Water utilities need a large butterfly valve to shut off or throttle a 750 mm raw-water main, with flow and pressure from either side. It stands in a damp chamber or outdoors, at −15 to 50 °C. It may sit still for months, and then one person must open it by handwheel against full pressure. Clockwise shuts. The disc must stay wherever the operator leaves it, and its position must be readable from above.

The valve bolts between existing pipe flanges, and each joint must tighten separately. The drive must come off a standard mounting, so that a motor can replace it later. The seals where the shaft leaves the body for the drive must be renewable with the valve in the drained main.

| Need | Target or limit |
|---|---|
| Yearly volume | 200 |
| Works cost | at most €6,000 |
| Working pressure | 10 bar, either direction |
| Tests | body 15 bar; seat 11 bar, no visible leakage |
| Pipe flanges | ASME B16.47 series A, Class 150, NPS 30: 28 bolts of 1 1/4 in on 914.4 mm |
| Length over the metal faces | 167 mm ± 1 |
| Drive mounting | ISO 5211 F25: 8 bolts on 254 mm |
| Pull at the handwheel's rim, opening at 10 bar | at most 350 N |
| Handwheel turns, shut to open | at most 120 |
| Shut and open end positions | each adjustable by at least ±3° |
| Height above the pipe's centre | at most 1,050 mm |
| Mass, complete | at most 550 kg |

# The design

## 436 kN on a disc that one person must turn

At 10 bar a 745 mm disc carries 1 N/mm² × π/4 × 745² = 436 kN, so each shaft end takes 218 kN. With a friction of 0.1 in the bushes, that costs 436 kN × 0.1 × 31.7 mm = 1.4 kNm. Rubber drag at rim and hub is estimated at 2.3 to 3.3 kNm and must be measured. I design the drive for 5,000 Nm at the disc.

## Choices that fix the layout

| Question | Chosen | Alternative | Why it loses |
|---|---|---|---|
| Body | two flanges joined by a channel | solid ring with tapped holes | filling the channel adds about 135 kg: 605 kg against a limit of 550 |
| Body | as above | plain ring clamped by long bolts | the two joints cannot be tightened separately |
| Disc | centred on its shaft, in a rubber liner | shaft offset from the seat | pressure from one side pushes the disc off its seat |
| Liner | bonded to the body | loose, changeable on site | the disc drags on it and suction can lift it |
| Shaft | two stubs | one through shaft | a 1.3 m ground bar and a close bore through the whole hub cost more |
| Drive | planetary stage, then worm | worm alone | more than 1,000 N at the rim, see below |

## Closing the rubber all round

The liner's bore has a radius of 371.2 mm and the disc's rim 372.5 mm. The rim therefore presses 1.3 mm into 9.8 mm of rubber, or 13%. The rim is crowned, so that its edges stay clear of the rubber.

The hub's flat ends press 1.9 mm into 18 mm thick flats at every angle, and so keep water from the shaft bores. The liner also covers part of both flange faces and stands 3 mm proud there, as the gasket. It is EPDM, which stands water and weather.

## The hub is the beam

The bushes begin 383 mm from the centre, and the load on each half disc acts 158 mm out. The middle sees 218 kN × 225 mm = 49 kNm. The hub alone, 142 mm outside and 66 mm inside, has a section modulus of 268,000 mm³, which gives 183 MPa against a yield of about 320 for ductile iron. The plate helps further. At mid-height it thins from 58 mm at the axis to about 17 mm at the rim.

Each stub is 63.35 mm thick and sits 120 mm deep in the hub. Its mean shear is 218 kN / 3,152 mm² = 69 MPa. Its bending between hub and bush is higher and must be worked out before release. Its long bush sees 218 kN / (63.5 × 120.65) = 28 MPa on average.

Two taper pins carry the torque from the upper shaft without shake, and a third holds the lower shaft. The smallest shear plane is 16.5 mm across: 2,500 Nm / 63.35 mm = 39.5 kN, or 184 MPa. That rules out soft stainless, so pins and shafts are 420, quenched and tempered to 800 MPa.

## 360:1 inside the height limit

A single-start worm of module 5 turns a 48-tooth wheel. Its lead angle is atan(5/60) = 4.76°. With poor grease (friction 0.17) it passes on 31% of the work. On its own it would need 5,000 / (48 × 0.31 × 0.2) = 1,680 N on a 420 mm handwheel. The worm lies 728 mm above the pipe's centre, so the height limit allows a wheel of about 640 mm, which still needs over 1,000 N.

A planetary stage of 12, 33 and 78 teeth adds 7.5:1 on the worm's own axis. A spur pair of that ratio would set the handwheel off to one side and load one mesh instead of three. The total of 360:1 gives 90 turns. The turns limit would allow 480:1.

At a friction of 0.10 the worm's friction angle is 6.1°, more than its lead angle, so the flow cannot turn it back. The worm is right-handed, so clockwise shuts.

The worm's thrust is 5,000 Nm / 0.12 m = 41.7 kN. Opening sends it into the drum and shutting into the end cap, each held by six M8 screws. The wheel's teeth carry the same force, and their strength is still to be calculated.

Rubber gives no hard stop. The wheel is a quadrant whose two flanks meet M20 bolts at a lever of 80 mm, with 62.5 kN at full torque.

## Seals that come out upwards

A separate gland in the neck holds the outer bush and two O-rings. With gearbox and keys off, two M8 threads jack it out over the shaft. A drain hole in the top flange leads a leak outside, away from the gearbox.

## Materials and processes at 200 a year

Sand casting suits this volume, as patterns are cheap and the shapes are large.

| Pieces | Material | Process | What it asks of the shape |
|---|---|---|---|
| Body | ductile iron, epoxy | sand cast, machined | draft, fillets; shaft seats finished in one line |
| Liner | EPDM | vulcanised in the body | a core that strips |
| Disc | ductile iron, nickel-plated | sand cast, machined | section thickening to the hub |
| Shafts, disc pins | stainless 420 | turned, ground | lead-in chamfers |
| Gland, bottom cover, gear housing, end cap, drum | ductile iron, painted | sand cast, machined | spigots that centre them, except on the flat bottom cover |
| Top cover, drum lid, handwheel | grey iron, painted | sand cast, machined | draft |
| Worm wheel | ductile iron | cast, turned, teeth milled | round tooth roots |
| Worm shaft | C45 | turned, screw-cut, thread hardened, ground | run-out at both thread ends |
| Carrier, ring gear | C45 | turned, broached | open ends |
| Planets | 16MnCr5 | hobbed, case-hardened | bore ground last |
| Input shaft, planet pins | 42CrMo4 | turned, ground; sun hobbed | room for the hob |
| Thrust pad | phosphor bronze | turned | two flat faces |
| Pointer; cap shim | S235; stainless 304 | laser cut | one thickness |

Bushes, 30208 taper roller bearings, O-rings, lip seal, keys, spring pins and fasteners are bought.

## Order of assembly

1. Vulcanise the liner in the body; press in the long bushes.
2. Put in the disc, push both shafts into its hub, and draw the pins tight.
3. Fit gland, thrust pad, bottom cover and keys.
4. Bolt on the gear housing from below. Lower in the wheel, screw in the worm, and fit bearings, shim and end cap.
5. Fit the drum with its ring gear, then carrier, input shaft, lid and handwheel. Paint the shaft where it shows between the last two.
6. Grease; fit top cover and pointer; set and lock the stops.

## Check against the brief

| Target | Verdict |
|---|---|
| 200 a year | met by the choice of processes |
| €6,000 | not costed; the plated iron disc, stub shafts and sand castings serve it, but every piece must be priced before release, clutch included |
| 10 bar; 15 bar body test | 10 bar not yet met, as opening overloads the long bushes' inner edges; body to be tested; 183 MPa mid-hub, about 200 estimated in the hub's wall at its ends |
| 11 bar seat test, both ways | to be tested |
| Pipe flanges | met on size and bolt pattern: per side 24 holes of 35 mm and 4 tapped beside neck and foot; the tapped ones are 1 1/4-8 UN, as the usual 8-thread flange studs would not enter a 7-thread UNC hole |
| 167 mm | met, over metal |
| F25 mounting | met: 8 holes of 18 mm on 254 mm |
| 350 N | to be tested; 5,000 / (360 × 0.31 × 0.2) = 224 N, about 280 N with the other losses |
| 120 turns | met: 90 |
| Ends ±3° | met: ±5° |
| 1,050 mm | met: 728 + 210 = 938 mm |
| 550 kg | met by calculation, about 470 kg; to be weighed |
| Stays where left | to be tested; holds by calculation above a friction of 0.08 |
| Throttling | not shown; cavitation and the flow's torque at part opening are to be worked out from the main's flow and pressures |
| Seals renewable in the main | met |
| Joints tightened separately | met: each flange has its own bolts |
| Clockwise shuts; position readable from above | met: right-handed worm; pointer over a scale on the top cover |
| −15 to 50 °C | to be tested, as rubber and grease stiffen in the cold |

Weak spots I accept, must cure or must prove (the model still lacks the slipping clutch, the strengthening of the pins and of whatever yields next, and the relief of the long bushes):

- Nothing limits the handwheel's torque. In slick grease, with a friction of 0.08, the worm passes on 49%. Pins that yield at 346 MPa in shear then start to give on a jammed disc at 280 N × 346/184 × 0.31/0.49 = 330 N, while AWWA C504 asks a valve to survive 890 N. Since a disc that breaks loose can slam in the flow, a slipping clutch must join the handwheel to its shaft before release, and the pins and whatever yields next must be strengthened, as 280 to 330 N is too narrow a gap for its setting. The setting has to be tested with fresh and with stiff grease, and both changes add to the works cost.
- The bonded liner is renewed at the works, not on site.
- The long bushes' inner edges see an estimated 160 to 190 MPa, against 250 allowed at rest but only about 140 while turning. Opening at 10 bar thus overloads them, and thicker stubs or relieved bush edges must bring the pressure down; neither is in the model yet.
- Shutting at full torque lifts the worm wheel against the grey iron top cover. That needs a proof load.
- The gearbox's plain steel parts rely on grease and seals to keep rust away. Between lip seal and handwheel the input shaft has neither, so it is painted there once lid and handwheel are on. Painted earlier, it would not pass through the lid's bush, which leaves it 0.04 mm of play.

design.py (build123d, millimetres) builds the pieces and their assembly, and ends with product, the parts list, where each made piece names the folder of its shop programs. Its other words: bodies: what moves as one, the first standing still; joins: how the copies of a body hold; joints: a tree, each at 0 in the pose drawn; holds_by: the pair that keeps a setting, or hand, or load; stops: copies that meet at the end of a range; couples: gears, screws, belts and cables; order: each copy with the way it comes from, and how far; show: about six seconds of the product at work; stands: false if it is held, hung or bolted down; mounted: what a wall, door or bench holds; yearly: how many are made in a year; spec: the ratings, loads, sizes and flows of such a product. Part 1 of 2:

FILE: design.py
"""Rubber-lined U-section butterfly valve, DN750, 10 bar, with a planetary and worm gearbox."""
import math

from build123d import *


AJAR = 7
TRAVEL = 90
DRAFT = math.tan(math.radians(1))
FLANK_SLOPE = math.tan(math.radians(20))  # of all gear teeth
LEAD_IN = 2, 3.5  # radial and axial, where an O-ring enters a bore
PITCH = {6: 1, 8: 1.25, 12: 1.75, 16: 2, 20: 2.5, 31.75: 25.4 / 8}
CLEAR = {6: 6.6, 8: 9, 12: 13.5}

# Body: the pipe runs along y. Drilling to ASME B16.47 series A, Class 150.
FLANGE_D, FLANGE_T, FACE = 984, 32, 83.5
PIPE_CIRCLE, PIPE_HOLES, PIPE_HOLE_D = 914.4, 28, 35
STUD, STUD_DEPTH = 31.75, 42  # 1 1/4-8 UN, beside neck and foot
SEAT_D, CHANNEL_D, LIP_DEPTH = 762, 820, 10
NECK_W, NECK_T, FOOT = 156, 132, 542
TOP, TOP_D, TOP_T = 657, 300, 31
MOUNT_CIRCLE, MOUNT_HOLE_D, SPIGOT_D, SPIGOT_H, SPIGOT_PLAY, RECESS = 254, 18, 200, 3, 0.15, 5  # ISO 5211 F25, spigot
BACK_FACE_D = 220  # the bolts' face under the top flange
BUSH_BORE, BUSH_SEAT, BUSH_L, GLAND_BUSH_L = 63.5, 68.26, 120.65, 50.8  # wrapped bushes for a 2 1/2 inch shaft
BUSH_AT, BUSH_STOP_D, NECK_ROOM, NECK_ROOM_AT, NECK_CONE = SEAT_D / 2 + 2, 65, 76, 520, 0.5  # each bush is pressed in to a shoulder
DRAIN_D, DRAIN_AT = 8, (0, 88)  # a leak at the shaft runs out here

# Gland: it carries the shaft's seal and outer bush, and lifts off over the shaft
GLAND_D, GLAND_L, GLAND_PLAY, GLAND_BORE, GLAND_FLANGE, GLAND_POCKET, GLAND_CIRCLE = 85, 60, 0.06, 63.8, (124, 11), (126, 20), 104
GLAND_AT = TOP - RECESS - GLAND_POCKET[1]
SHAFT_RING, SHAFT_GROOVE, SHAFT_RING_AT = (63, 5), (5.7, 72), 1  # O-ring; groove width and diameter
GLAND_RING, GLAND_GROOVE, GLAND_RING_AT = (78, 4), (5, 78.6), -12

# Liner and disc
LIP_D, LIP_PROUD, MOUTH_D, LINER_FLAT, LINER_FLAT_W = 792, 3, 748, 363, 124
DISC_D, SEAT_W, LINER_HOLE = 745, 50, 61
SQUEEZE, FLAT_SQUEEZE = 1.3, 1.9  # 13% of the liner at the rim, 10.5% at the flats
DISC_FLAT = LINER_FLAT + FLAT_SQUEEZE
DISC_END, DISC_MID = (58, 14, 4), (71, 29, 8)  # hub radius, then half the plate at the axis and at the rim
HUB_BLEND = 45
BEAD_R, BEAD_H, BEAD_BLEND = 16, 3, 10  # the rim's crown
HUB_BORE, HUB_DEEP, HUB_ROOM = 63.4, 120, 66
PIN_AT, PIN_FRONT, PIN_EDGE, PIN_CENTRE = (316, 272, -302), 67, 1.5, 5
PIN_D, PIN_TAPER, PIN_BACK, PIN_SPOT, PIN_MOUTH = 16, 50, 58, 26, 20  # 1:50, measured at the nut's face behind the disc
PIN_THREAD, PIN_SHORT, PIN_DRAW, PIN_TAIL = 12, 4, 0.5, 18  # the cone stops short of that face, and the nut draws it so far past touching
SHAFT_D, SHAFT_IN, SHAFT_TOP, SHAFT_EDGE, PULLER = 63.35, 245, 779, 2, 16
KEY, KEY_DEEP, KEY_HUB, KEY_PLAY, KEY_AT = (110, 18, 11), 7, 4.4, 0.1, 719  # DIN 6885 A
PAD_D, PAD_T, PAD_ROOM = 74.8, 12, (75, 36)
BASE_T, BASE_BOLTS = 20, (104, 60)
BASE_RING, BASE_GROOVE = (85, 4), (4.8, 3.2)  # O-ring; groove width and depth

# Worm stage, packed with EP grease
WORM_M, WHEEL_Z, WHEEL_W, WHEEL_D, WORM_D, WORM_L, WORM_PLAY = 5, 48, 44, 258, 60, 100, 0.4
LEAD = math.pi * WORM_M
WHEEL_R, WORM_TIP, WORM_ROOT, THROAT = WORM_M * WHEEL_Z / 2, WORM_D / 2 + WORM_M, WORM_D / 2 - 1.15 * WORM_M, WORM_D / 2 - WORM_M
GAPS, GAP_MIDDLE, GAP_MOUTH, GAP_ROOT = 19, 225, 20, WORM_TIP + 1.3  # mouth and root are measured from the worm's axis
GAP_ANGLES = [GAP_MIDDLE + 360 / WHEEL_Z * (k - GAPS // 2) for k in range(GAPS)]
GROOVE_AT = (LEAD / 4 - math.radians(AJAR) * WHEEL_R) % LEAD
WORM_CORE, WORM_RAMP, SHOULDER, JOURNAL_TIGHT = 48, 8, 100, 0.02
BEARING_D, BEARING_OD, BEARING_T, CUP_T, CUP_CLEAR = 40, 80, 19.75, 16, 70  # 30208
SPIGOT_END, SPIGOT = SHOULDER + BEARING_T, BEARING_OD - 0.06  # cap and drum hold the bearings' outer rings
NOSE_D, NOSE_PLAY, NOSE_AT, NOSE_END = 35, 0.04, 122, 172  # the carrier slides on
NOSE_KEY, NOSE_KEY_DEEP, NOSE_KEY_HUB, NOSE_KEY_AT = (45, 10, 8), 5, 3.3, 146.5  # DIN 6885 A
WHEEL_HUB, WHEEL_PLAY, WHEEL_FLOAT, WHEEL_COLLAR, FLANK = 100, 0.12, 0.5, 116, 45
HUB_RING, HUB_GROOVE = (93, 4), (4.6, 93.4)  # O-ring; groove width and diameter
STOP_D, STOP_X, STOP_L, STOP_BOSS_D, STOP_BOSS = 20, 80, 120, 40, (92, 142)

# Gear housing: z from its base
OFFSET, AXIS_Z = WHEEL_R + WORM_D / 2, 71
CASE_D, CASE_H, CASE_FACED, END_FACED = 300, 144, 304, 162
CASE_ROOM, FLOOR, WELL, REGISTER_D, REGISTER_H = 269, 40, (64, 104, 18), 273, 4
BARREL_D, COLLAR_D, COLLAR_AT, BARREL_END = 132, 140, (70, 82), 130
WORM_ROOM = 84
COVER_T, COVER_CIRCLE, COVER_BOSS_D, COVER_BOSS_H = 8, 284, 130, 14
CAP_T, CAP_CIRCLE = 10, 103
CAP_RECESS, SHIM_T, SHIM_BORE = 5, 0.5, 81
CAP_AT = BARREL_END + SHIM_T
WHEEL_LOW, WHEEL_HIGH = 2 - AXIS_Z, CASE_H + COVER_T + 2 - AXIS_Z
WHEEL_SEATS = FLOOR - AXIS_Z, CASE_H - COVER_BOSS_H - WHEEL_FLOAT - AXIS_Z
HUB_RINGS_AT = WHEEL_LOW + 12, WHEEL_HIGH - 17
POINTER_T, POINTER_TIP, POINTER_SCREWS, TICKS, TICK = 3, 90, 82, 5, (94, 112, 2, 0.5)

# Planetary stage: z runs along the worm toward the handwheel
DRUM_D, DRUM_END, LID_T, LID_CIRCLE = 160, 222, 9, 148
GEAR_M, SUN_Z, PLANET_Z, PLANETS, GEAR_PLAY, SHIFT = 1.5, 12, 33, 3, 0.1, 0.3  # the sun is shifted out, planets and ring in
RING_Z, ORBIT = SUN_Z + 2 * PLANET_Z, GEAR_M * (SUN_Z + PLANET_Z) / 2
DRUM_WALL, DRUM_ROOM, DRUM_STEP, LID_SPIGOT = 14, 136, 120, 3
DRUM_CIRCLE = 98  # the drum's screws and washers pass through the ring gear
RING_AT, RING_W, RING_TIPS, RING_PIN, RING_PINS, RING_CIRCLE, RING_PLAY = 168, 32, GEAR_M * (RING_Z - 1.6 - 2 * SHIFT), (4, 45), 4, 128, 0.16
CARRIER_D, CARRIER_T, CARRIER_HUB, PIN_TIGHT = 92, 16, 52, 0.04
PLANET_W, PLANET_SEAT, PLANET_PIN, PLANET_BORE, PLANET_PLAY, PIN_HEAD = 25, 14, 16, 18, 0.5, (26, 4)
PILOT, PILOT_SEAT, PILOT_L, PILOT_DEEP = 12, 14, 12, 14
SUN_AT, SUN_NECK, INPUT_COLLAR = (NOSE_END + 0.5, 198), 15, (35, 2)
INPUT_D, INPUT_END_D, RUN = 30, 25, 0.04
LID_BUSH, SEAL, LID_BOSS = (38, 25, 46, 4), (47, 7), (62, 254)
KEEPER, KEEPER_AT = (56, 84), NOSE_END + PLANET_W + 3 * PLANET_PLAY + PIN_HEAD[1]  # a ring on the lid keeps the carrier on the worm
LID_BUSH_AT = DRUM_END + 2
COLLAR_FACE = LID_BUSH_AT - LID_BUSH[3] - 0.1

# Handwheel
RIM_D, RIM_T, RIM_AT = 420, 20, 378
HAND_HUB_D, HAND_HUB, HAND_PIN, HAND_PIN_AT = 52, (312, 358), (8, 50), 322  # pin
SPOKES, SPOKE_ANGLE, SPOKE_W, SPOKE_T, SPOKE_AT = 3, 267, (42, 26), 14, 342
FLUTE = 44, 172, 6, 4  # from, to, margin, depth

RATIO = WHEEL_Z * (1 + RING_Z / SUN_Z)
UP, DOWN = (Align.CENTER, Align.CENTER, Align.MIN), (Align.CENTER, Align.CENTER, Align.MAX)


def polar(r, degrees):
    return r * math.cos(math.radians(degrees)), r * math.sin(math.radians(degrees))


def circle(d, count, start=0):
    return [polar(d / 2, start + 360 * k / count) for k in range(count)]


PIPE_PLACES = circle(PIPE_CIRCLE, PIPE_HOLES, 180 / PIPE_HOLES)
STUD_PLACES = [p for p in PIPE_PLACES if abs(p[0]) < NECK_W / 2]
BOLT_PLACES = [p for p in PIPE_PLACES if p not in STUD_PLACES]
MOUNT_PLACES, COVER_PLACES = circle(MOUNT_CIRCLE, 8, 22.5), circle(COVER_CIRCLE, 8, 22.5)
CAP_PLACES, DRUM_PLACES, LID_PLACES = circle(CAP_CIRCLE, 6), circle(DRUM_CIRCLE, 6), circle(LID_CIRCLE, 8)
PLANET_PLACES, POINTER_PLACES = circle(2 * ORBIT, PLANETS), circle(POINTER_SCREWS, 2, 90)
BASE_PLACES = [(i * BASE_BOLTS[0] / 2, j * BASE_BOLTS[1] / 2) for i, j in ((1, 1), (-1, 1), (-1, -1), (1, -1))]
GLAND_PLACES, JACK_PLACES, RING_PLACES = circle(GLAND_CIRCLE, 4, 45), circle(GLAND_CIRCLE, 2), circle(RING_CIRCLE, RING_PINS, 22.5)
PIN_PLACES = [Pos(0, 0, z) * Rot(90, 0, 0) for z in PIN_AT]
HAND_PIN_PLACE = Pos(0, 0, HAND_PIN_AT) * Rot(0, 0, SPOKE_ANGLE - 180 / SPOKES) * Rot(0, 90, 0)
TICK_ANGLES = [TRAVEL * k / (TICKS - 1) for k in range(TICKS)]
THREAD_DEPTH = {"base": 24, "mount": 29, "cover": 13, "barrel": 22, "lid": 14, "pointer": 12, "gland": 22, "puller": 30}


def turned(*points):
    """A solid of revolution about z, from (diameter, z) corners."""
    with BuildPart() as solid:
        with BuildSketch(Plane.XZ):
            Polygon(*[(d / 2, z) for d, z in points], align=None)
        revolve(axis=Axis.Z)
    return solid.part


def both_sides(*half):
    return [*half, *[(u, -v) for u, v in half[::-1] if v]]


def ridge(z, way, half, deep):
    """A slab whose face at z is drafted to both sides of the parting, y = 0."""
    with BuildPart() as slab:
        with BuildSketch(Plane.YZ):
            Polygon((-half - 1, z), (0, z + way * half * DRAFT), (half + 1, z), (half + 1, z - way * deep), (-half - 1, z - way * deep), align=None)
        extrude(amount=TOP_D, both=True)
    return slab.part


def tapped(size, depth):
    """A blind thread and its core hole, from z = 0 down."""
    core, end = round(size - PITCH[size], 1), -depth - 2 * PITCH[size]
    return turned((0, 0), (size, 0), (size, -depth), (core, -depth), (core, end), (0, end))


def groove(at, width, outer, inner):
    """The room of an O-ring about z = at."""
    return turned((inner, at - width / 2), (outer, at - width / 2), (outer, at + width / 2), (inner, at + width / 2))


def lead_in(d, z):
    return turned((0, z), (d + 2 * LEAD_IN[0], z), (d, z - LEAD_IN[1]), (0, z - LEAD_IN[1]))


def gear(module, teeth, play, shift, tip=1, root=1.25):
    """A 20 degree involute outline with a tooth on x."""
    r = module * teeth / 2
    base, low, high = r * math.cos(math.radians(20)), r + (shift - root) * module, r + (shift + tip) * module
    involute = lambda at: math.tan(a := math.acos(min(base / at, 1))) - a
    half = lambda at: math.degrees(((math.pi / 2 + 2 * shift * FLANK_SLOPE) * module - play) / (2 * r) + involute(r) - involute(at))
    start = max(base, low)
    radii = [start + (high - start) * f for f in (0, 0.1, 0.35, 0.65, 1)]
    with BuildLine() as tooth:
        for side in (-1, 1):
            Spline([polar(at, side * half(at)) for at in radii])
            if low < start:
                Line(polar(low, side * half(low)), polar(start, side * half(start)))
        RadiusArc(polar(high, -half(high)), polar(high, half(high)), -high)
        RadiusArc(polar(low, half(low)), polar(low, 360 / teeth - half(low)), -low)
    return Face(Wire([edge.rotate(Axis.Z, 360 * k / teeth) for k in range(teeth) for edge in tooth.edges()]))


def body_casting():
    r, inner, under = FLANGE_D / 2, FACE - FLANGE_T, TOP - TOP_T - 1.5
    with BuildPart() as casting:
        with BuildSketch() as section:
            Polygon(*both_sides((0, FACE), (r - FLANGE_T * DRAFT, FACE), (r, inner), (CHANNEL_D / 2, inner)), align=None)
            fillet(section.vertices().group_by(Axis.X)[1], 12)
            fillet(section.vertices().group_by(Axis.X)[-1], 3)
        revolve(axis=Axis.Y)
        with BuildSketch(Plane.XY.offset(-FOOT)) as neck:
            w, t = NECK_W / 2, NECK_T / 2
            Polygon(*both_sides((-w, 0), (t * DRAFT - w, t), (w - t * DRAFT, t), (w, 0)), align=None)
            fillet([v for v in neck.vertices() if abs(v.Y) > 1], 3)
            fillet([v for v in neck.vertices() if abs(v.Y) < 1], 200)
        extrude(amount=FOOT + TOP - 1)
        fillet(casting.edges(Select.NEW), 4)
        add(ridge(under, -1, TOP_D / 2, TOP - under) & turned((0, 0), (TOP_D, 0), (TOP_D, TOP), (0, TOP)))
        fillet(casting.edges(Select.NEW), 4)
        Cylinder(SEAT_D / 2, 2 * FACE, rotation=(90, 0, 0), mode=Mode.SUBTRACT)
    return casting.part


def make_body():
    with BuildPart() as body:
        add(body_casting())
        for side in (1, -1):
            with Locations(Plane((0, side * FACE, 0), (1, 0, 0), (0, side, 0))):
                Hole(LIP_D / 2, LIP_DEPTH)
                with Locations(*BOLT_PLACES):
                    Hole(PIPE_HOLE_D / 2, FACE)
                with Locations(*STUD_PLACES):
                    add(tapped(STUD, STUD_DEPTH), mode=Mode.SUBTRACT)
        add(turned((BACK_FACE_D, TOP - TOP_T), (TOP_D + 2, TOP - TOP_T), (TOP_D + 2, TOP - TOP_T - 6), (BACK_FACE_D, TOP - TOP_T - 6)), mode=Mode.SUBTRACT)
        with Locations((0, 0, TOP)):
            CounterBoreHole(GLAND_POCKET[0] / 2, SPIGOT_D / 2, RECESS, TOP - GLAND_AT)
            with Locations(*MOUNT_PLACES):
                Hole(MOUNT_HOLE_D / 2, TOP_T + 1)
            with Locations(DRAIN_AT):
                Hole(DRAIN_D / 2, TOP_T + 6)
        floor, seat, mouth = GLAND_AT - GLAND_L - 2, NECK_ROOM_AT - (NECK_ROOM - BUSH_SEAT) / NECK_CONE, PAD_ROOM[1] - FOOT
        add(turned((0, GLAND_AT), (GLAND_D, GLAND_AT), (GLAND_D, floor), (NECK_ROOM, floor), (NECK_ROOM, NECK_ROOM_AT), (BUSH_SEAT, seat), *both_sides((BUSH_SEAT, BUSH_AT), (BUSH_STOP_D, BUSH_AT)),
                   (BUSH_SEAT, mouth + 1), (BUSH_SEAT + 2, mouth), (PAD_ROOM[0], mouth), (PAD_ROOM[0], -FOOT), (0, -FOOT)), mode=Mode.SUBTRACT)
        add(lead_in(GLAND_D, GLAND_AT), mode=Mode.SUBTRACT)
        with Locations((0, 0, GLAND_AT)), Locations(*GLAND_PLACES):
            add(tapped(8, THREAD_DEPTH["gland"]), mode=Mode.SUBTRACT)
        with Locations(Rot(180, 0, 0) * Pos(0, 0, FOOT)), Locations(*BASE_PLACES):
            add(tapped(12, THREAD_DEPTH["base"]), mode=Mode.SUBTRACT)
    return body.part


def make_liner():  # vulcanised to the body's bore and recesses
    face, bore, mouth = FACE + LIP_PROUD, DISC_D / 2 - SQUEEZE, MOUTH_D / 2
    with BuildPart() as liner:
        with BuildSketch() as section:
            half = [(bore, SEAT_W / 2), (mouth, face), (LIP_D / 2, face), (LIP_D / 2, FACE - LIP_DEPTH), (SEAT_D / 2, FACE - LIP_DEPTH)]
            Polygon(*half, *[(x, -y) for x, y in half[::-1]], align=None)
            fillet(section.vertices().group_by(Axis.X)[1], 6)
            chamfer([v for v in section.vertices().group_by(Axis.X)[-1] if abs(v.Y) > FACE], 1)
        revolve(axis=Axis.Y)
        with BuildSketch(Plane.YZ) as flats:  # the hub seals on these
            with Locations((0, 0), Rot(0, 0, 180)):
                Polygon((-FACE, SEAT_D / 2), (-FACE, mouth + 2), (-LINER_FLAT_W / 2, LINER_FLAT), (LINER_FLAT_W / 2, LINER_FLAT), (FACE, mouth + 2), (FACE, SEAT_D / 2), align=None)
            fillet([v for v in flats.vertices() if abs(v.X) < FACE - 1], 30)
        add(extrude(amount=SEAT_D / 2, both=True, mode=Mode.PRIVATE) & Cylinder(SEAT_D / 2 - 2, 2 * face, rotation=(90, 0, 0), mode=Mode.PRIVATE))
        Hole(LINER_HOLE / 2)
    return liner.part


def disc_casting(reach=DISC_D / 2 + 8):
    """Plate and hub before the rim is cut: thickest in the middle, where the water bends it most."""
    with BuildPart() as casting:
        for z, (hub, middle, rim) in ((-reach, DISC_END), (0, DISC_MID), (reach, DISC_END)):
            with BuildSketch(Plane.XY.offset(z)) as section:
                Polygon((-reach, -rim), (0, -middle), (reach, -rim), (reach, rim), (0, middle), (-reach, rim), align=None)
                Circle(hub)
                fillet([v for v in section.vertices() if abs(v.X) < reach / 2], HUB_BLEND)
        loft()
    return casting.part


def pin_d(front):
    """The taper's diameter so far in front of the shaft's axis."""
    return PIN_D + (front + PIN_BACK) / PIN_TAPER


def pin_hole():
    return turned((0, -PIN_FRONT), *[(pin_d(z), z) for z in (-PIN_FRONT, PIN_FRONT)], (0, PIN_FRONT))


def make_disc():
    with BuildPart() as disc:
        with BuildSketch() as outline:  # a sphere with a crowned rim, whose edges stay clear of the rubber
            Circle(DISC_D / 2 - BEAD_H)
            with Locations((DISC_D / 2 - BEAD_R, 0)):
                Circle(BEAD_R)
            fillet([v for v in outline.vertices() if abs(v.Y) > 1], BEAD_BLEND)
            split(bisect_by=Plane.YZ)
        revolve(axis=Axis.Y)
        add(disc_casting(), mode=Mode.INTERSECT)
        Box(DISC_D + 2, DISC_D, 2 * DISC_FLAT, mode=Mode.INTERSECT)
        Hole(HUB_BORE / 2)
        Cylinder(HUB_ROOM / 2, 2 * (DISC_FLAT - HUB_DEEP), mode=Mode.SUBTRACT)
        with Locations(*PIN_PLACES):
            add(pin_hole(), mode=Mode.SUBTRACT)
            with Locations((0, 0, -PIN_BACK)):
                Cylinder(PIN_SPOT / 2, PIN_TAIL, align=DOWN, mode=Mode.SUBTRACT)
    return disc.part


def shaft(low, high, pins):
    with BuildPart() as bar:
        with Locations((0, 0, low)):
            Cylinder(SHAFT_D / 2, high - low, align=UP)
        chamfer(bar.edges().filter_by(GeomType.CIRCLE), SHAFT_EDGE)
        with Locations(*pins):
            add(pin_hole(), mode=Mode.SUBTRACT)
            with Locations(*[Rot(turn, 0, 0) * Pos(0, 0, SHAFT_D / 2) for turn in (0, 180)]):
                CounterSinkHole(PIN_D / 2, PIN_MOUTH / 2, PIN_MOUTH, 90)
    return bar.part


def key_seat(d, deep, z, angle=0):
    """The floor of a keyway in a shaft along z."""
    return Rot(0, 0, angle) * Plane((d / 2 - deep, 0, z), (0, 0, 1), (1, 0, 0)).location


KEY_SEATS = [key_seat(SHAFT_D, KEY_DEEP, KEY_AT, a) for a in (0, 180)]
NOSE_KEY_SEAT = key_seat(NOSE_D, NOSE_KEY_DEEP, NOSE_KEY_AT)


def make_upper_shaft():
    with BuildPart() as upper:
        add(shaft(SHAFT_IN, SHAFT_TOP, PIN_PLACES[:2]))
        with BuildSketch(*KEY_SEATS):
            SlotOverall(*KEY[:2])
        extrude(amount=KEY_DEEP + 1, mode=Mode.SUBTRACT)
    return upper.part


def make_lower_shaft():  # a bolt in its end turns it to meet the pin, and draws it out
    with BuildPart() as lower:
        add(shaft(PAD_T - FOOT, -SHAFT_IN, PIN_PLACES[2:]))
        with Locations(Pos(0, 0, PAD_T - FOOT) * Rot(180, 0, 0)):
            add(tapped(PULLER, THREAD_DEPTH["puller"]), mode=Mode.SUBTRACT)
    return lower.part


def make_disc_pin():
    edge, neck, tail = PIN_FRONT - PIN_EDGE, PIN_SHORT - PIN_BACK, -PIN_BACK - PIN_TAIL
    wide, narrow = (pin_d(z + PIN_DRAW) for z in (edge, neck))
    return turned((0, PIN_FRONT - PIN_CENTRE / 2), (PIN_CENTRE, PIN_FRONT), (wide - 2 * PIN_EDGE, PIN_FRONT), (wide, edge), (narrow, neck), (PIN_THREAD, neck),
                  (PIN_THREAD, tail + PIN_EDGE), (PIN_THREAD - 2 * PIN_EDGE, tail), (PIN_CENTRE, tail), (0, tail + PIN_CENTRE / 2))

def make_gland():
    d, (flange, top), shoulder = GLAND_D - GLAND_PLAY, GLAND_FLANGE, GLAND_BUSH_L - GLAND_L
    with BuildPart() as gland:
        add(turned((GLAND_BORE, top - 1), (GLAND_BORE + 2, top), (flange, top), (flange, 0), (d, 0), (d, 2 - GLAND_L), (d - 2, -GLAND_L),
                   (BUSH_SEAT + 1, -GLAND_L), (BUSH_SEAT, 1 - GLAND_L), (BUSH_SEAT, shoulder), (GLAND_BORE, shoulder)))
        add(groove(SHAFT_RING_AT, *SHAFT_GROOVE, SHAFT_D), mode=Mode.SUBTRACT)
        add(groove(GLAND_RING_AT, *GLAND_GROOVE, GLAND_D), mode=Mode.SUBTRACT)
        with Locations(*GLAND_PLACES):
            Hole(CLEAR[8] / 2)
        with Locations(*JACK_PLACES):  # M8, to jack it out
            Hole(8 / 2)
    return gland.part


def make_thrust_pad():  # its thickness centres the disc in the liner
    return turned((0, 0), (PAD_D - 2, 0), (PAD_D, 1), (PAD_D, PAD_T - 1), (PAD_D - 2, PAD_T), (0, PAD_T))


def base_casting(stock=2):
    with BuildPart() as casting:
        with BuildSketch(Plane.XY.offset(stock)):
            RectangleRounded(NECK_W - 1, NECK_T, 6)
        extrude(amount=-BASE_T - 2 * stock, taper=1.5)
    return casting.part


def make_bottom_cover():
    outer = BASE_RING[0] / 2 + BASE_RING[1]
    with BuildPart() as cover:
        add(base_casting())
        Box(2 * NECK_W, 2 * NECK_T, BASE_T, align=DOWN, mode=Mode.INTERSECT)
        with BuildSketch():
            Circle(outer)
            Circle(outer - BASE_GROOVE[0], mode=Mode.SUBTRACT)
        extrude(amount=-BASE_GROOVE[1], mode=Mode.SUBTRACT)
        with Locations(*BASE_PLACES):
            Hole(CLEAR[12] / 2)
    return cover.part


WORM_AXIS = Plane((0, -OFFSET, AXIS_Z), (0, 0, 1), (-1, 0, 0)).location
BARREL_ENDS = [WORM_AXIS * Rot(turn, 0, 0) * Pos(0, 0, BARREL_END) for turn in (0, 180)]
STOP_FACES = [Plane((x, STOP_BOSS[1], AXIS_Z), (1, 0, 0), (0, 1, 0)).location for x in (-STOP_X, STOP_X)]


def housing_outside(stock=0):
    over = 20
    with BuildPart() as outside:
        add(turned((0, -over), (CASE_D - 2 * (AXIS_Z + over) * DRAFT, -over), (CASE_D, AXIS_Z), (CASE_D - 2 * (CASE_H + over - AXIS_Z) * DRAFT, CASE_H + over), (0, CASE_H + over)).rotate(Axis.Z, 90))
        add(WORM_AXIS * turned(*both_sides((BARREL_D, COLLAR_AT[0]), (COLLAR_D, COLLAR_AT[1]), (COLLAR_D, BARREL_END + over), (0, BARREL_END + over))))
        fillet(outside.edges(Select.NEW), 4)
        with Locations((0, 0, CASE_H), Rot(180, 0, 0)), Locations((0, 0, stock)):
            Cylinder(CASE_FACED / 2, 2 * over, align=UP, mode=Mode.SUBTRACT)
        with Locations(*BARREL_ENDS), Locations((0, 0, stock)):
            Cylinder(END_FACED / 2, 2 * over, align=UP, mode=Mode.SUBTRACT)
        with Locations(*STOP_FACES):
            Cylinder(STOP_BOSS_D / 2, STOP_BOSS[1] - STOP_BOSS[0], align=DOWN)
    return outside.part


def housing_room(stock=0):
    with BuildPart() as room:
        with BuildSketch(Plane.XZ) as section:
            inner, outer, floor = WELL
            Polygon((0, FLOOR + stock), (inner, FLOOR + stock), (inner + 2, floor), (outer - 2, floor), (outer, FLOOR), (CASE_ROOM / 2, FLOOR), (CASE_ROOM / 2, CASE_H), (0, CASE_H), align=None)
            fillet([v for v in section.vertices() if v.X > inner + 1 and v.Y < CASE_H - 1], 5)
        revolve(axis=Axis.Z)
        with Locations(WORM_AXIS):
            Cylinder(WORM_ROOM / 2, 2 * (SHOULDER - 5))
        with Locations(*STOP_FACES):
            Cylinder(STOP_BOSS_D / 2, STOP_BOSS[1] - STOP_BOSS[0], align=DOWN, mode=Mode.SUBTRACT)
    return room.part


def make_housing():
    with BuildPart() as housing:
        add(housing_outside())
        add(housing_room(), mode=Mode.SUBTRACT)
        with Locations((0, 0, -SPIGOT_H)):
            Cylinder((SPIGOT_D - SPIGOT_PLAY) / 2, SPIGOT_H, align=UP)
        Hole(WHEEL_HUB / 2)
        add(lead_in(WHEEL_HUB, FLOOR), mode=Mode.SUBTRACT)
        with Locations((0, 0, CASE_H)):
            Hole(REGISTER_D / 2, REGISTER_H + 1)
            with Locations(*COVER_PLACES):
                add(tapped(6, THREAD_DEPTH["cover"]), mode=Mode.SUBTRACT)
        with Locations(Rot(180, 0, 0)), Locations(*MOUNT_PLACES):
            CounterBoreHole(14 / 2, 16 / 2, THREAD_DEPTH["mount"], FLOOR + 8)
        for end, places in zip(BARREL_ENDS, (DRUM_PLACES, CAP_PLACES)):
            with Locations(end):
                Hole(BEARING_OD / 2, BARREL_END)
                with Locations(*places):
                    add(tapped(8, THREAD_DEPTH["barrel"]), mode=Mode.SUBTRACT)
        with Locations(*STOP_FACES):
            Hole(STOP_D / 2, STOP_BOSS[1] - STOP_BOSS[0])
    return housing.part


def make_top_cover():
    d, spigot = CASE_D - 2, REGISTER_D - 0.1
    with BuildPart() as cover:
        add(turned((WHEEL_HUB, 2 - COVER_BOSS_H), (WHEEL_HUB + 2, -COVER_BOSS_H), (COVER_BOSS_D, -COVER_BOSS_H), (COVER_BOSS_D, -REGISTER_H), (spigot, -REGISTER_H), (spigot, 0), (d, 0), (d, COVER_T - 1), (d - 2, COVER_T),
                   (WHEEL_HUB + 2, COVER_T), (WHEEL_HUB, COVER_T - 2)))
        with Locations(*COVER_PLACES):
            Hole(CLEAR[6] / 2)
        with BuildSketch(Plane.XY.offset(COVER_T)):  # the scale, from shut to open
            with Locations(*[Rot(0, 0, a) * Pos((TICK[0] + TICK[1]) / 2, 0) for a in TICK_ANGLES]):
                SlotCenterToCenter(TICK[1] - TICK[0], TICK[2])
        extrude(amount=-TICK[3], mode=Mode.SUBTRACT)
    return cover.part


def quadrant(reach, half):
    """The cast sector; its two flanks meet the stop bolts."""
    with BuildPart() as sector:
        with BuildSketch() as outline:
            Polygon((FLANK, FLANK), (-reach, FLANK), (-reach, -reach), (FLANK, -reach), align=None)
            Circle(WHEEL_COLLAR / 2 + 8)
            fillet([v for v in outline.vertices() if math.hypot(v.X, v.Y) < reach], 10)
        extrude(amount=half, both=True, taper=1.5)
    return sector.part


def flank_point(r, z, side):
    """The point of the wheel's flank that the worm's flank touches with its radius r, at height z."""
    reach = math.sqrt(r * r - z * z)
    along = side * (LEAD / 4 - (r - WORM_D / 2) * FLANK_SLOPE) + LEAD * math.asin(z / r) / math.tau
    slope = -side * FLANK_SLOPE * reach / r - LEAD * z / (math.tau * r * r)
    touch = (WORM_D / 2 - reach) / slope  # there the flank's normal meets the pitch line
    return Vector(OFFSET - reach, touch).rotate(Axis.Z, math.degrees((along - touch) / WHEEL_R))


def tooth_gap():
    """The gap on x, as the worm rolls it out: it wraps the worm and bears along a line."""
    with BuildPart() as gap:
        for z in [(WHEEL_W / 2 + 1) * k / 4 for k in range(-4, 5)]:
            radii = [WORM_TIP + (math.hypot(GAP_MOUTH, z) - WORM_TIP) * k / 5 for k in range(6)]
            left, right = ([flank_point(r, z, side) for r in radii] for side in (-1, 1))
            with BuildSketch(Plane.XY.offset(z)):
                with BuildLine():
                    add(Edge.make_spline(left[::-1], parameters=list(range(6))))
                    ThreePointArc(left[0], (OFFSET - math.sqrt(GAP_ROOT ** 2 - z * z), (left[0].Y + right[0].Y) / 2), right[0])
                    add(Edge.make_spline(right, parameters=list(range(6))))
                    Line(right[-1], left[-1])
                make_face()
        loft()
    return gap.part


def make_worm_wheel():
    hub, gap = WHEEL_HUB - WHEEL_PLAY, tooth_gap()
    with BuildPart() as wheel:
        Cylinder(WHEEL_D / 2, WHEEL_W)
        Torus(OFFSET, THROAT, mode=Mode.SUBTRACT)
        add(quadrant(CASE_D / 2, WHEEL_W), mode=Mode.INTERSECT)
        for angles in (GAP_ANGLES[::2], GAP_ANGLES[1::2]):
            add([Rot(0, 0, angle) * gap for angle in angles], mode=Mode.SUBTRACT)
        low, high = WHEEL_SEATS
        add(turned((0, WHEEL_LOW), (hub - 3, WHEEL_LOW), (hub, WHEEL_LOW + 3), (hub, low), (WHEEL_COLLAR, low), (WHEEL_COLLAR, high), (hub, high), (hub, WHEEL_HIGH - 1.5), (hub - 2, WHEEL_HIGH), (0, WHEEL_HIGH)))
        add([groove(z, *HUB_GROOVE, WHEEL_HUB) for z in HUB_RINGS_AT], mode=Mode.SUBTRACT)
        with Locations((0, 0, WHEEL_HIGH)):
            Hole(HUB_BORE / 2)
            with Locations(*POINTER_PLACES):
                add(tapped(6, THREAD_DEPTH["pointer"]), mode=Mode.SUBTRACT)
        Box(HUB_BORE + 2 * KEY_HUB, KEY[1] + KEY_PLAY, 2 * CASE_H, mode=Mode.SUBTRACT)
    return wheel.part


def make_pointer():
    with BuildPart() as pointer:
        with BuildSketch():
            Circle(WHEEL_HUB / 2 + 4)
            Polygon((0, -30), (POINTER_TIP, -1), (POINTER_TIP, 1), (0, 30), align=None)
            with Locations(*POINTER_PLACES):
                Circle(CLEAR[6] / 2, mode=Mode.SUBTRACT)
        extrude(amount=POINTER_T)
    return pointer.part


def worm_gap(r):
    """Half the width of the worm's groove at radius r."""
    return (LEAD / 2 + WORM_PLAY) / 2 + (r - WORM_D / 2) * FLANK_SLOPE


def make_worm_shaft():
    tip, root = WORM_TIP, WORM_ROOT
    journal, nose, end = BEARING_D + JOURNAL_TIGHT, NOSE_D - NOSE_PLAY, -SPIGOT_END
    with BuildPart() as turn:
        with BuildSketch(Plane.XZ):
            Polygon(*both_sides((tip + 1, worm_gap(tip + 1)), (root, worm_gap(root))), align=None)
        sweep(path=Edge.make_helix(LEAD, LEAD, WORM_D / 2), is_frenet=True)
    with BuildPart() as worm:
        add(turned((0, end), (journal - 2, end), (journal, end + 1), (journal, -SHOULDER), (WORM_CORE, -SHOULDER), (WORM_CORE, -WORM_L / 2 - WORM_RAMP), (2 * tip, -WORM_L / 2), (2 * tip, WORM_L / 2), (WORM_CORE, WORM_L / 2 + WORM_RAMP),
                   (WORM_CORE, SHOULDER), (journal, SHOULDER), (journal, NOSE_AT), (nose, NOSE_AT), (nose, NOSE_END - 1), (nose - 2, NOSE_END), (0, NOSE_END)))
        for k in range(-5, 5):
            add(Pos(0, 0, GROOVE_AT + k * LEAD) * turn.part, mode=Mode.SUBTRACT)
        with Locations((0, 0, NOSE_END)):
            Hole(PILOT_SEAT / 2, PILOT_DEEP)
        with BuildSketch(NOSE_KEY_SEAT):
            SlotOverall(*NOSE_KEY[:2])
        extrude(amount=NOSE_KEY_DEEP + 1, mode=Mode.SUBTRACT)
    return worm.part


def make_end_cap():
    out, floor = CAP_AT + CAP_T, SPIGOT_END + CAP_RECESS
    with BuildPart() as cap:
        add(turned((0, out), (COLLAR_D - 2, out), (COLLAR_D, out - 1), (COLLAR_D, CAP_AT), (SPIGOT, CAP_AT), (SPIGOT, SPIGOT_END), (CUP_CLEAR, SPIGOT_END), (CUP_CLEAR - 0.3, floor), (0, floor)))
        fillet(cap.edges().filter_by_position(Axis.Z, floor - 0.1, floor + 0.1), 2.5)
        with Locations((0, 0, out)), Locations(*CAP_PLACES):
            Hole(CLEAR[8] / 2)
    return cap.part


def make_cap_shim():  # drawn for bearings of nominal width; the fitter takes the thinnest sheet, from 0.3 to 1, that leaves them unclamped
    with BuildPart() as shim:
        with BuildSketch():
            Circle(COLLAR_D / 2)
            Circle(SHIM_BORE / 2, mode=Mode.SUBTRACT)
            with Locations(*CAP_PLACES):
                Circle(CLEAR[8] / 2, mode=Mode.SUBTRACT)
        extrude(amount=SHIM_T)
    return shim.part


def ring_teeth():
    return gear(GEAR_M, RING_Z, -GEAR_PLAY, -SHIFT, tip=1.25, root=1)


def make_ring_gear():
    with BuildPart() as ring:
        with BuildSketch():
            Circle((DRUM_ROOM - RING_PLAY) / 2)
            Circle(RING_TIPS / 2, mode=Mode.SUBTRACT)
            add(ring_teeth(), mode=Mode.SUBTRACT)
            with Locations(*RING_PLACES):
                Circle(RING_PIN[0] / 2, mode=Mode.SUBTRACT)
        extrude(amount=RING_W)
    return ring.part


def make_drum():  # the lid's holes run through, and show in the shoulder
    wall = BARREL_END + DRUM_WALL
    with BuildPart() as drum:
        add(turned((CUP_CLEAR, SPIGOT_END), (SPIGOT, SPIGOT_END), (SPIGOT, BARREL_END), (DRUM_D - 2, BARREL_END), (DRUM_D, BARREL_END + 1), (DRUM_D, DRUM_END), (DRUM_ROOM + 1, DRUM_END), (DRUM_ROOM, DRUM_END - 0.5),
                   (DRUM_ROOM, RING_AT), (DRUM_STEP, RING_AT), (DRUM_STEP, wall), (CUP_CLEAR, wall)))
        with Locations((0, 0, RING_AT)), Locations(*RING_PLACES):  # drilled through from the shoulder, where the barrel's face covers them
            Hole(RING_PIN[0] / 2, RING_AT - BARREL_END)
        with Locations((0, 0, wall)), Locations(*DRUM_PLACES):
            Hole(CLEAR[8] / 2, DRUM_WALL)
        with Locations((0, 0, DRUM_END)), Locations(*LID_PLACES):
            CounterBoreHole(5 / 2, 6 / 2, THREAD_DEPTH["lid"])
    return drum.part


def make_drum_lid():
    inner, outer, (boss, end) = DRUM_END - LID_SPIGOT, DRUM_END + LID_T, LID_BOSS
    with BuildPart() as lid:
        add(turned((0, LID_BUSH_AT), (KEEPER[0], LID_BUSH_AT), *[(d, KEEPER_AT) for d in KEEPER], (KEEPER[1], inner), (DRUM_ROOM - 0.06, inner), (DRUM_ROOM - 0.06, DRUM_END), (DRUM_D, DRUM_END), (DRUM_D, outer - 1),
                   (DRUM_D - 2, outer), (boss + 6, outer), (boss, outer + 3), (boss, end - 1), (boss - 2, end), (0, end)))
        with Locations((0, 0, end)):
            CounterBoreHole(LID_BUSH[0] / 2, SEAL[0] / 2, SEAL[1] + 0.5)
        with Locations((0, 0, outer)), Locations(*LID_PLACES):
            Hole(CLEAR[6] / 2)
    return lid.part


def make_carrier():
    back = NOSE_END - CARRIER_T
    with BuildPart() as carrier:
        add(turned((NOSE_D, NOSE_AT + 0.5), (NOSE_D + 1, NOSE_AT), (CARRIER_HUB, NOSE_AT), (CARRIER_HUB, back), (CARRIER_D, back), (CARRIER_D, NOSE_END), (NOSE_D, NOSE_END)))
        with Locations((0, 0, NOSE_END)), Locations(*PLANET_PLACES):
            CounterSinkHole(PLANET_SEAT / 2, PLANET_SEAT / 2 + 0.5, CARRIER_T, 90)
        with Locations((0, 0, NOSE_AT)):
            Box(NOSE_D / 2 + NOSE_KEY_HUB, NOSE_KEY[1], NOSE_END - NOSE_AT, align=(Align.MIN, Align.CENTER, Align.MIN), mode=Mode.SUBTRACT)
    return carrier.part


def make_planet():
    with BuildPart() as planet:
        with BuildSketch():
            add(gear(GEAR_M, PLANET_Z, GEAR_PLAY, -SHIFT))
            Circle(PLANET_BORE / 2, mode=Mode.SUBTRACT)
        extrude(amount=PLANET_W)
    return planet.part


def make_planet_pin():
    tight, free, under = PLANET_SEAT + PIN_TIGHT, PLANET_PIN - RUN, PLANET_W + 2 * PLANET_PLAY
    return turned((0, -CARRIER_T), (tight - 2, -CARRIER_T), (tight, 1 - CARRIER_T), (tight, 0), (free, 0), (free, under), (PIN_HEAD[0], under), (PIN_HEAD[0], under + PIN_HEAD[1]), (0, under + PIN_HEAD[1]))


def make_input_shaft():
    d, pilot, start, end = INPUT_D - RUN, PILOT - RUN, NOSE_END - PILOT_L, HAND_HUB[1]
    collar, (collar_d, collar_t) = COLLAR_FACE, INPUT_COLLAR
    with BuildPart() as bar:
        add(turned((0, start), (pilot - 2, start), (pilot, start + 1), (pilot, SUN_AT[0]), (SUN_NECK, SUN_AT[0]), (SUN_NECK, collar - collar_t), (collar_d, collar - collar_t), (collar_d, collar),
                   (d, collar), (d, HAND_HUB[0] - 2), (d - 2, HAND_HUB[0]), (INPUT_END_D - RUN, HAND_HUB[0]), (INPUT_END_D - RUN, end - 1), (INPUT_END_D - RUN - 2, end), (0, end)))
        with BuildSketch(Plane.XY.offset(SUN_AT[0])):
            add(gear(GEAR_M, SUN_Z, GEAR_PLAY, SHIFT))
        extrude(amount=SUN_AT[1] - SUN_AT[0])
        with Locations(HAND_PIN_PLACE):
            Hole(HAND_PIN[0] / 2)
    return bar.part


def dish(low, high):
    """The cone in which the spokes lie, between two depths from its middle."""
    inner, outer = HAND_HUB_D - 20, RIM_D - RIM_T
    return turned((inner, SPOKE_AT + low), (outer, RIM_AT + low), (outer, RIM_AT + high), (inner, SPOKE_AT + high))


def handwheel_casting():
    r = (RIM_D - RIM_T) / 2
    wide = lambda at: (SPOKE_W[0] + (SPOKE_W[1] - SPOKE_W[0]) * at / r) / 2
    strip = lambda a, b, less: both_sides((b, wide(b) - less), (a, wide(a) - less))
    with BuildPart() as casting:
        add(dish(-SPOKE_T / 2, SPOKE_T / 2))
        with BuildSketch(Plane.XY.offset(HAND_HUB[0])):
            Circle(r - RIM_T / 2 + 2)
            Circle(HAND_HUB_D / 2 - 1, mode=Mode.SUBTRACT)
            with PolarLocations(0, SPOKES, SPOKE_ANGLE):
                Polygon(*strip(0, r, 0), align=None, mode=Mode.SUBTRACT)
            offset(amount=-14)
            offset(amount=14)
        extrude(amount=RIM_D, mode=Mode.SUBTRACT)
        fillet(casting.edges(Select.NEW), 4)
        with BuildSketch(Plane.XY.offset(HAND_HUB[0])) as flutes:
            with PolarLocations(0, SPOKES, SPOKE_ANGLE):
                Polygon(*strip(*FLUTE[:3]), align=None)
            fillet(flutes.vertices(), 5)
        pockets = extrude(amount=RIM_D, mode=Mode.PRIVATE) & dish(-SPOKE_T, FLUTE[3] - SPOKE_T / 2)
        add([pocket.fillet(3, pocket.edges() - pocket.edges().filter_by(Axis.Z)) for pocket in pockets.solids()], mode=Mode.SUBTRACT)
        with Locations((0, 0, RIM_AT)):
            Torus(r, RIM_T / 2)
        add(turned((0, HAND_HUB[0]), (HAND_HUB_D - 2, HAND_HUB[0]), (HAND_HUB_D + 2, HAND_HUB[1]), (0, HAND_HUB[1])))
        fillet(casting.edges(Select.NEW), 3)
    return casting.part


def make_handwheel():
    with BuildPart() as wheel:
        add(handwheel_casting())
        with Locations((0, 0, HAND_HUB[1])):
            Hole(INPUT_END_D / 2)
        with Locations(HAND_PIN_PLACE):
            Cylinder(HAND_PIN[0] / 2, HAND_HUB_D + 4, mode=Mode.SUBTRACT)
    return wheel.part


# Bought parts
HEX = {6: (10, 4), 8: (13, 5.3), 12: (18, 7.5), 16: (24, 10), 20: (30, 12.5)}  # across flats, head height
SPRING_WASHER = {6: (11.8, 1.6), 8: (14.8, 2), 12: (21.1, 2.5), 16: (27.4, 3.5)}
NUT_H = {PIN_THREAD: 10.8, STOP_D: 10}

def hexagon(flats, high):
    with BuildPart() as head:
        with BuildSketch():
            RegularPolygon(flats / 2, 6, major_radius=False)
        extrude(amount=high)
        add(turned((0, 0), (flats, 0), (1.2 * flats, flats / 15), (1.2 * flats, high - flats / 15), (flats, high), (0, high)), mode=Mode.INTERSECT)
    return head.part


def make_bolt(size, long):
    with BuildPart() as bolt:
        add(hexagon(*HEX[size]))
        add(turned((0, 0), (size, 0), (size, 0.6 - long), (size - 1.2, -long), (0, -long)))
    return bolt.part


def make_nut(size):
    with BuildPart() as nut:
        add(hexagon(HEX[size][0], NUT_H[size]))
        Hole(size / 2)
    return nut.part


def make_socket_screw():
    with BuildPart() as screw:
        add(turned((0, 8), (11.4, 8), (13, 7.2), (13, 0), (8, 0), (8, -29.4), (6.8, -30), (0, -30)))
        with BuildSketch(Plane.XY.offset(8)):
            RegularPolygon(3, 6, major_radius=False)
        extrude(amount=-4.4, mode=Mode.SUBTRACT)
    return screw.part


def sleeve(bore, d, long):
    return turned((bore, 0), (d, 0), (d, long), (bore, long))


def make_washer(size):
    return sleeve(size + 0.2, *SPRING_WASHER[size])


def make_o_ring(bore, cord):
    with BuildPart() as ring:
        Torus((bore + cord) / 2, cord / 2)
    return ring.part


def make_key(long, wide, high):
    with BuildPart() as key:
        with BuildSketch():
            SlotOverall(long, wide)
        extrude(amount=high)
    return key.part


def make_bearing_cup():
    return turned((BEARING_OD, 0), (BEARING_OD, CUP_T), (72.6, CUP_T), (64.7, 0))


def make_bearing_cone():
    return turned((BEARING_D, 1.75), (65.5, 1.75), (72.5, CUP_T), (57, CUP_T + 0.5), (57, BEARING_T), (BEARING_D + 3, BEARING_T), (BEARING_D, BEARING_T - 1.5))


def make_lid_bush():
    d, long, flange, t = LID_BUSH
    with BuildPart() as bush:
        add(turned((INPUT_D, t), (flange, t), (flange, 0), (d, 0), (d, t - long), (INPUT_D, t - long)))
        rims = bush.edges().filter_by(GeomType.CIRCLE).group_by(Axis.Z)
        chamfer(rims[0] + rims[-1], 0.6)
    return bush.part


def make_lip_seal():
    d, w = SEAL
    return turned((d, 0), (d, w), (INPUT_D + 3, w), (INPUT_D - RUN, 2), (INPUT_D + 3, 0.4), (INPUT_D + 5, 0.4), (INPUT_D + 5, w - 2), (d - 4, w - 2), (d - 4, 0))


def make_spring_pin(d, long):
    with BuildPart() as pin:
        with Locations((0, 0, -long / 2)):
            Cylinder(d / 2, long)
            chamfer(pin.edges().filter_by(GeomType.CIRCLE), 0.2 * d, 0.1 * d)
            Cylinder(0.3 * d, long, mode=Mode.SUBTRACT)
        with Locations((0, -d / 2, -long / 2)):
            Box(0.12 * d, d, long, mode=Mode.SUBTRACT)
    return pin.part


CENTRE = FOOT + BASE_T + SPRING_WASHER[12][1] + HEX[12][1]  # the bottom bolts' heads lie at z = 0
VALVE = Pos(0, 0, CENTRE)
STEM = VALVE * Rot(0, 0, AJAR)
GLAND = VALVE * Pos(0, 0, GLAND_AT)
GEARBOX = VALVE * Pos(0, 0, TOP)
WHEEL = STEM * Pos(0, 0, TOP + AXIS_Z)
WORM = GEARBOX * WORM_AXIS
FLIP = Rot(180, 0, 0)
PLANET_SPOTS = [WORM * Pos(*p, NOSE_END) for p in PLANET_PLACES]
PLANET_POSES = [at * Pos(0, 0, PLANET_PLAY) * Rot(0, 0, 360 * k / PLANETS * (1 + SUN_Z / PLANET_Z)) for k, at in enumerate(PLANET_SPOTS)]

if __name__ == "__main__":
    bush, pin, key, planet, planet_pin = sleeve(BUSH_BORE, BUSH_SEAT, BUSH_L), make_disc_pin(), make_key(*KEY), make_planet(), make_planet_pin()
    m6, m6_short, m8, m12, m16, stop = (make_bolt(*size) for size in ((6, 20), (6, 12), (8, 30), (12, 40), (16, 60), (STOP_D, STOP_L)))
    w6, w8, w12, w16 = (make_washer(size) for size in SPRING_WASHER)
    on6, on8, on12, on16 = (Pos(0, 0, t) for d, t in SPRING_WASHER.values())
    nut, screw, hub_ring, cup, cone = make_nut(STOP_D), make_socket_screw(), make_o_ring(*HUB_RING), make_bearing_cup(), make_bearing_cone()
    planet_bush, pin_nut, ring_pin = sleeve(PLANET_PIN, PLANET_BORE, PLANET_W), make_nut(PIN_THREAD), make_spring_pin(*RING_PIN)
    tails = [STEM * at * FLIP * Pos(0, 0, PIN_BACK) for at in PIN_PLACES]
    mounts = [VALVE * Pos(*p, TOP - TOP_T) * FLIP for p in MOUNT_PLACES]
    covers = [GEARBOX * Pos(*p, CASE_H + COVER_T) for p in COVER_PLACES]
    caps = [WORM * FLIP * Pos(*p, CAP_AT + CAP_T) for p in CAP_PLACES]
    bottoms = [VALVE * Pos(*p, -FOOT - BASE_T) * FLIP for p in BASE_PLACES]
    pointers = [WHEEL * Pos(*p, WHEEL_HIGH + POINTER_T) for p in POINTER_PLACES]
    drums = [WORM * Pos(*p, BARREL_END + DRUM_WALL) for p in DRUM_PLACES]
    lids = [WORM * Pos(*p, DRUM_END + LID_T) for p in LID_PLACES]
    bearings = [WORM * end * Pos(0, 0, SPIGOT_END) * FLIP for end in (Pos(), FLIP)]
    assembly = Compound(children=[
        VALVE * make_body(),  # Body-1
        VALVE * make_liner(),  # Liner-1
        *[VALVE * end * Pos(0, 0, BUSH_AT) * bush for end in (Pos(), FLIP)],  # Shaft bush
        GLAND * make_gland(),  # Gland-1
        GLAND * Pos(0, 0, -GLAND_L) * sleeve(BUSH_BORE, BUSH_SEAT, GLAND_BUSH_L),  # Gland bush-1
        GLAND * Pos(0, 0, SHAFT_RING_AT) * make_o_ring(*SHAFT_RING),  # Shaft O-ring-1
        GLAND * Pos(0, 0, GLAND_RING_AT) * make_o_ring(*GLAND_RING),  # Gland O-ring-1
        *[GLAND * Pos(*p, GLAND_FLANGE[1]) * screw for p in GLAND_PLACES],  # Gland screw
        STEM * make_disc(),  # Disc-1
        STEM * make_upper_shaft(),  # Upper shaft-1
        STEM * make_lower_shaft(),  # Lower shaft-1
        *[STEM * at * pin for at in PIN_PLACES],  # Disc pin
        *[at * w12 for at in tails],  # Pin washer
        *[at * on12 * pin_nut for at in tails],  # Pin nut
        *[STEM * seat * key for seat in KEY_SEATS],  # Shaft key
        VALVE * Pos(0, 0, -FOOT) * make_thrust_pad(),  # Thrust pad-1
        VALVE * Pos(0, 0, -FOOT) * make_bottom_cover(),  # Bottom cover-1
        VALVE * Pos(0, 0, -FOOT - BASE_GROOVE[1] / 2) * make_o_ring(*BASE_RING),  # Cover O-ring-1
        *[at * w12 for at in bottoms],  # Bottom washer
        *[at * on12 * m12 for at in bottoms],  # Bottom bolt
        GEARBOX * make_housing(),  # Gear housing-1
        *[at * w16 for at in mounts],  # Mounting washer
        *[at * on16 * m16 for at in mounts],  # Mounting bolt
        WHEEL * make_worm_wheel(),  # Worm wheel-1
        *[WHEEL * Pos(0, 0, z) * hub_ring for z in HUB_RINGS_AT],  # Hub O-ring
        *[GEARBOX * at * Pos(0, 0, FLANK + STOP_L - STOP_BOSS[1]) * stop for at in STOP_FACES],  # Stop bolt
        *[GEARBOX * at * nut for at in STOP_FACES],  # Lock nut
        GEARBOX * Pos(0, 0, CASE_H) * make_top_cover(),  # Top cover-1
        *[at * w6 for at in covers],  # Cover washer
        *[at * on6 * m6 for at in covers],  # Cover bolt
        WHEEL * Pos(0, 0, WHEEL_HIGH) * make_pointer(),  # Pointer-1
        *[at * w6 for at in pointers],  # Pointer washer
        *[at * on6 * m6_short for at in pointers],  # Pointer bolt
        WORM * make_worm_shaft(),  # Worm shaft-1
        *[at * cup for at in bearings],  # Bearing outer ring
        *[at * cone for at in bearings],  # Bearing inner ring
        WORM * FLIP * Pos(0, 0, BARREL_END) * make_cap_shim(),  # Cap shim-1
        WORM * FLIP * make_end_cap(),  # End cap-1
        *[at * w8 for at in caps],  # Cap washer
        *[at * on8 * m8 for at in caps],  # Cap bolt
        WORM * make_drum(),  # Drum-1
        *[at * w8 for at in drums],  # Drum washer
        *[at * on8 * screw for at in drums],  # Drum screw
        WORM * Pos(0, 0, RING_AT) * make_ring_gear(),  # Ring gear-1
        *[WORM * Pos(*p, RING_AT + RING_W) * ring_pin for p in RING_PLACES],  # Ring pin
        WORM * NOSE_KEY_SEAT * make_key(*NOSE_KEY),  # Carrier key-1
        WORM * make_carrier(),  # Carrier-1
        *[at * planet_pin for at in PLANET_SPOTS],  # Planet pin
        *[at * planet for at in PLANET_POSES],  # Planet
        *[at * planet_bush for at in PLANET_POSES],  # Planet bush
        WORM * Pos(0, 0, NOSE_END - PILOT_L) * sleeve(PILOT, PILOT_SEAT, PILOT_L),  # Pilot bush-1
        WORM * make_input_shaft(),  # Input shaft-1
        WORM * make_drum_lid(),  # Drum lid-1
        WORM * Pos(0, 0, LID_BUSH_AT) * FLIP * make_lid_bush(),  # Lid bush-1
        WORM * Pos(0, 0, LID_BOSS[1] - SEAL[1] - 0.5) * make_lip_seal(),  # Lip seal-1
        *[at * w6 for at in lids],  # Lid washer
        *[at * on6 * m6 for at in lids],  # Lid bolt
        WORM * make_handwheel(),  # Handwheel-1
        WORM * HAND_PIN_PLACE * Pos(0, 0, HAND_PIN[1] / 2) * make_spring_pin(*HAND_PIN),  # Handwheel pin-1
    ])


def each(name, count):
    return [f"{name}-{k + 1}" for k in range(count)]


def made(name, material, finish, **more):
    return {name: {"folder": name.lower().replace(" ", "_"), "material": material, "finish": finish, **more}}


def put(copies, way, travel, **more):
    return {"put": [copies] if isinstance(copies, str) else copies, "from": way, "travel": travel, **more}


BLUE = "#1684c8 paint"  # on the body it is epoxy powder
ABOVE, BELOW, LEFT, RIGHT, FRONT, BACK = [0, 0, 1], [0, 0, -1], [-1, 0, 0], [1, 0, 0], [0, -1, 0], [0, 1, 0]
FACING, BEHIND = ([*polar(way, AJAR - 90), 0] for way in (1, -1))
ON_WORM = list(WORM.position)
SHUT, OPEN = -AJAR, TRAVEL - AJAR
TORQUE = 5000  # Nm, to unseat the disc at 10 bar
DRY_BUSH = {"material": "bronze strip with sintered bronze and PTFE lining", "finish": "bronze"}
STAINLESS = {"material": "stainless steel 316", "finish": "stainless steel"}
BEARING = {"bought": "taper roller bearing 30208, 40 x 80 x 19.75", "material": "bearing steel 100Cr6", "finish": "ground steel"}

product = {
    "name": "Butterfly valve DN750 with handwheel gearbox",
    "yearly": 200,
    "pieces": {  # the ductile iron is grade 500-7; the 420 bar is bought quenched and tempered to 800 MPa
        **made("Body", "ductile iron", BLUE),
        **made("Liner", "rubber EPDM", "black rubber"),
        **made("Disc", "ductile iron", "#8d867e nickel"),
        **made("Upper shaft", "stainless steel 420", "stainless steel"),
        **made("Lower shaft", "stainless steel 420", "stainless steel"),
        **made("Disc pin", "stainless steel 420", "stainless steel"),
        **made("Gland", "ductile iron", BLUE),
        **made("Thrust pad", "phosphor bronze", "bronze"),
        **made("Bottom cover", "ductile iron", BLUE),
        **made("Gear housing", "ductile iron", BLUE),
        **made("Top cover", "cast iron", BLUE),
        **made("Worm wheel", "ductile iron", "cast iron"),
        **made("Pointer", "mild steel S235", "zinc steel"),
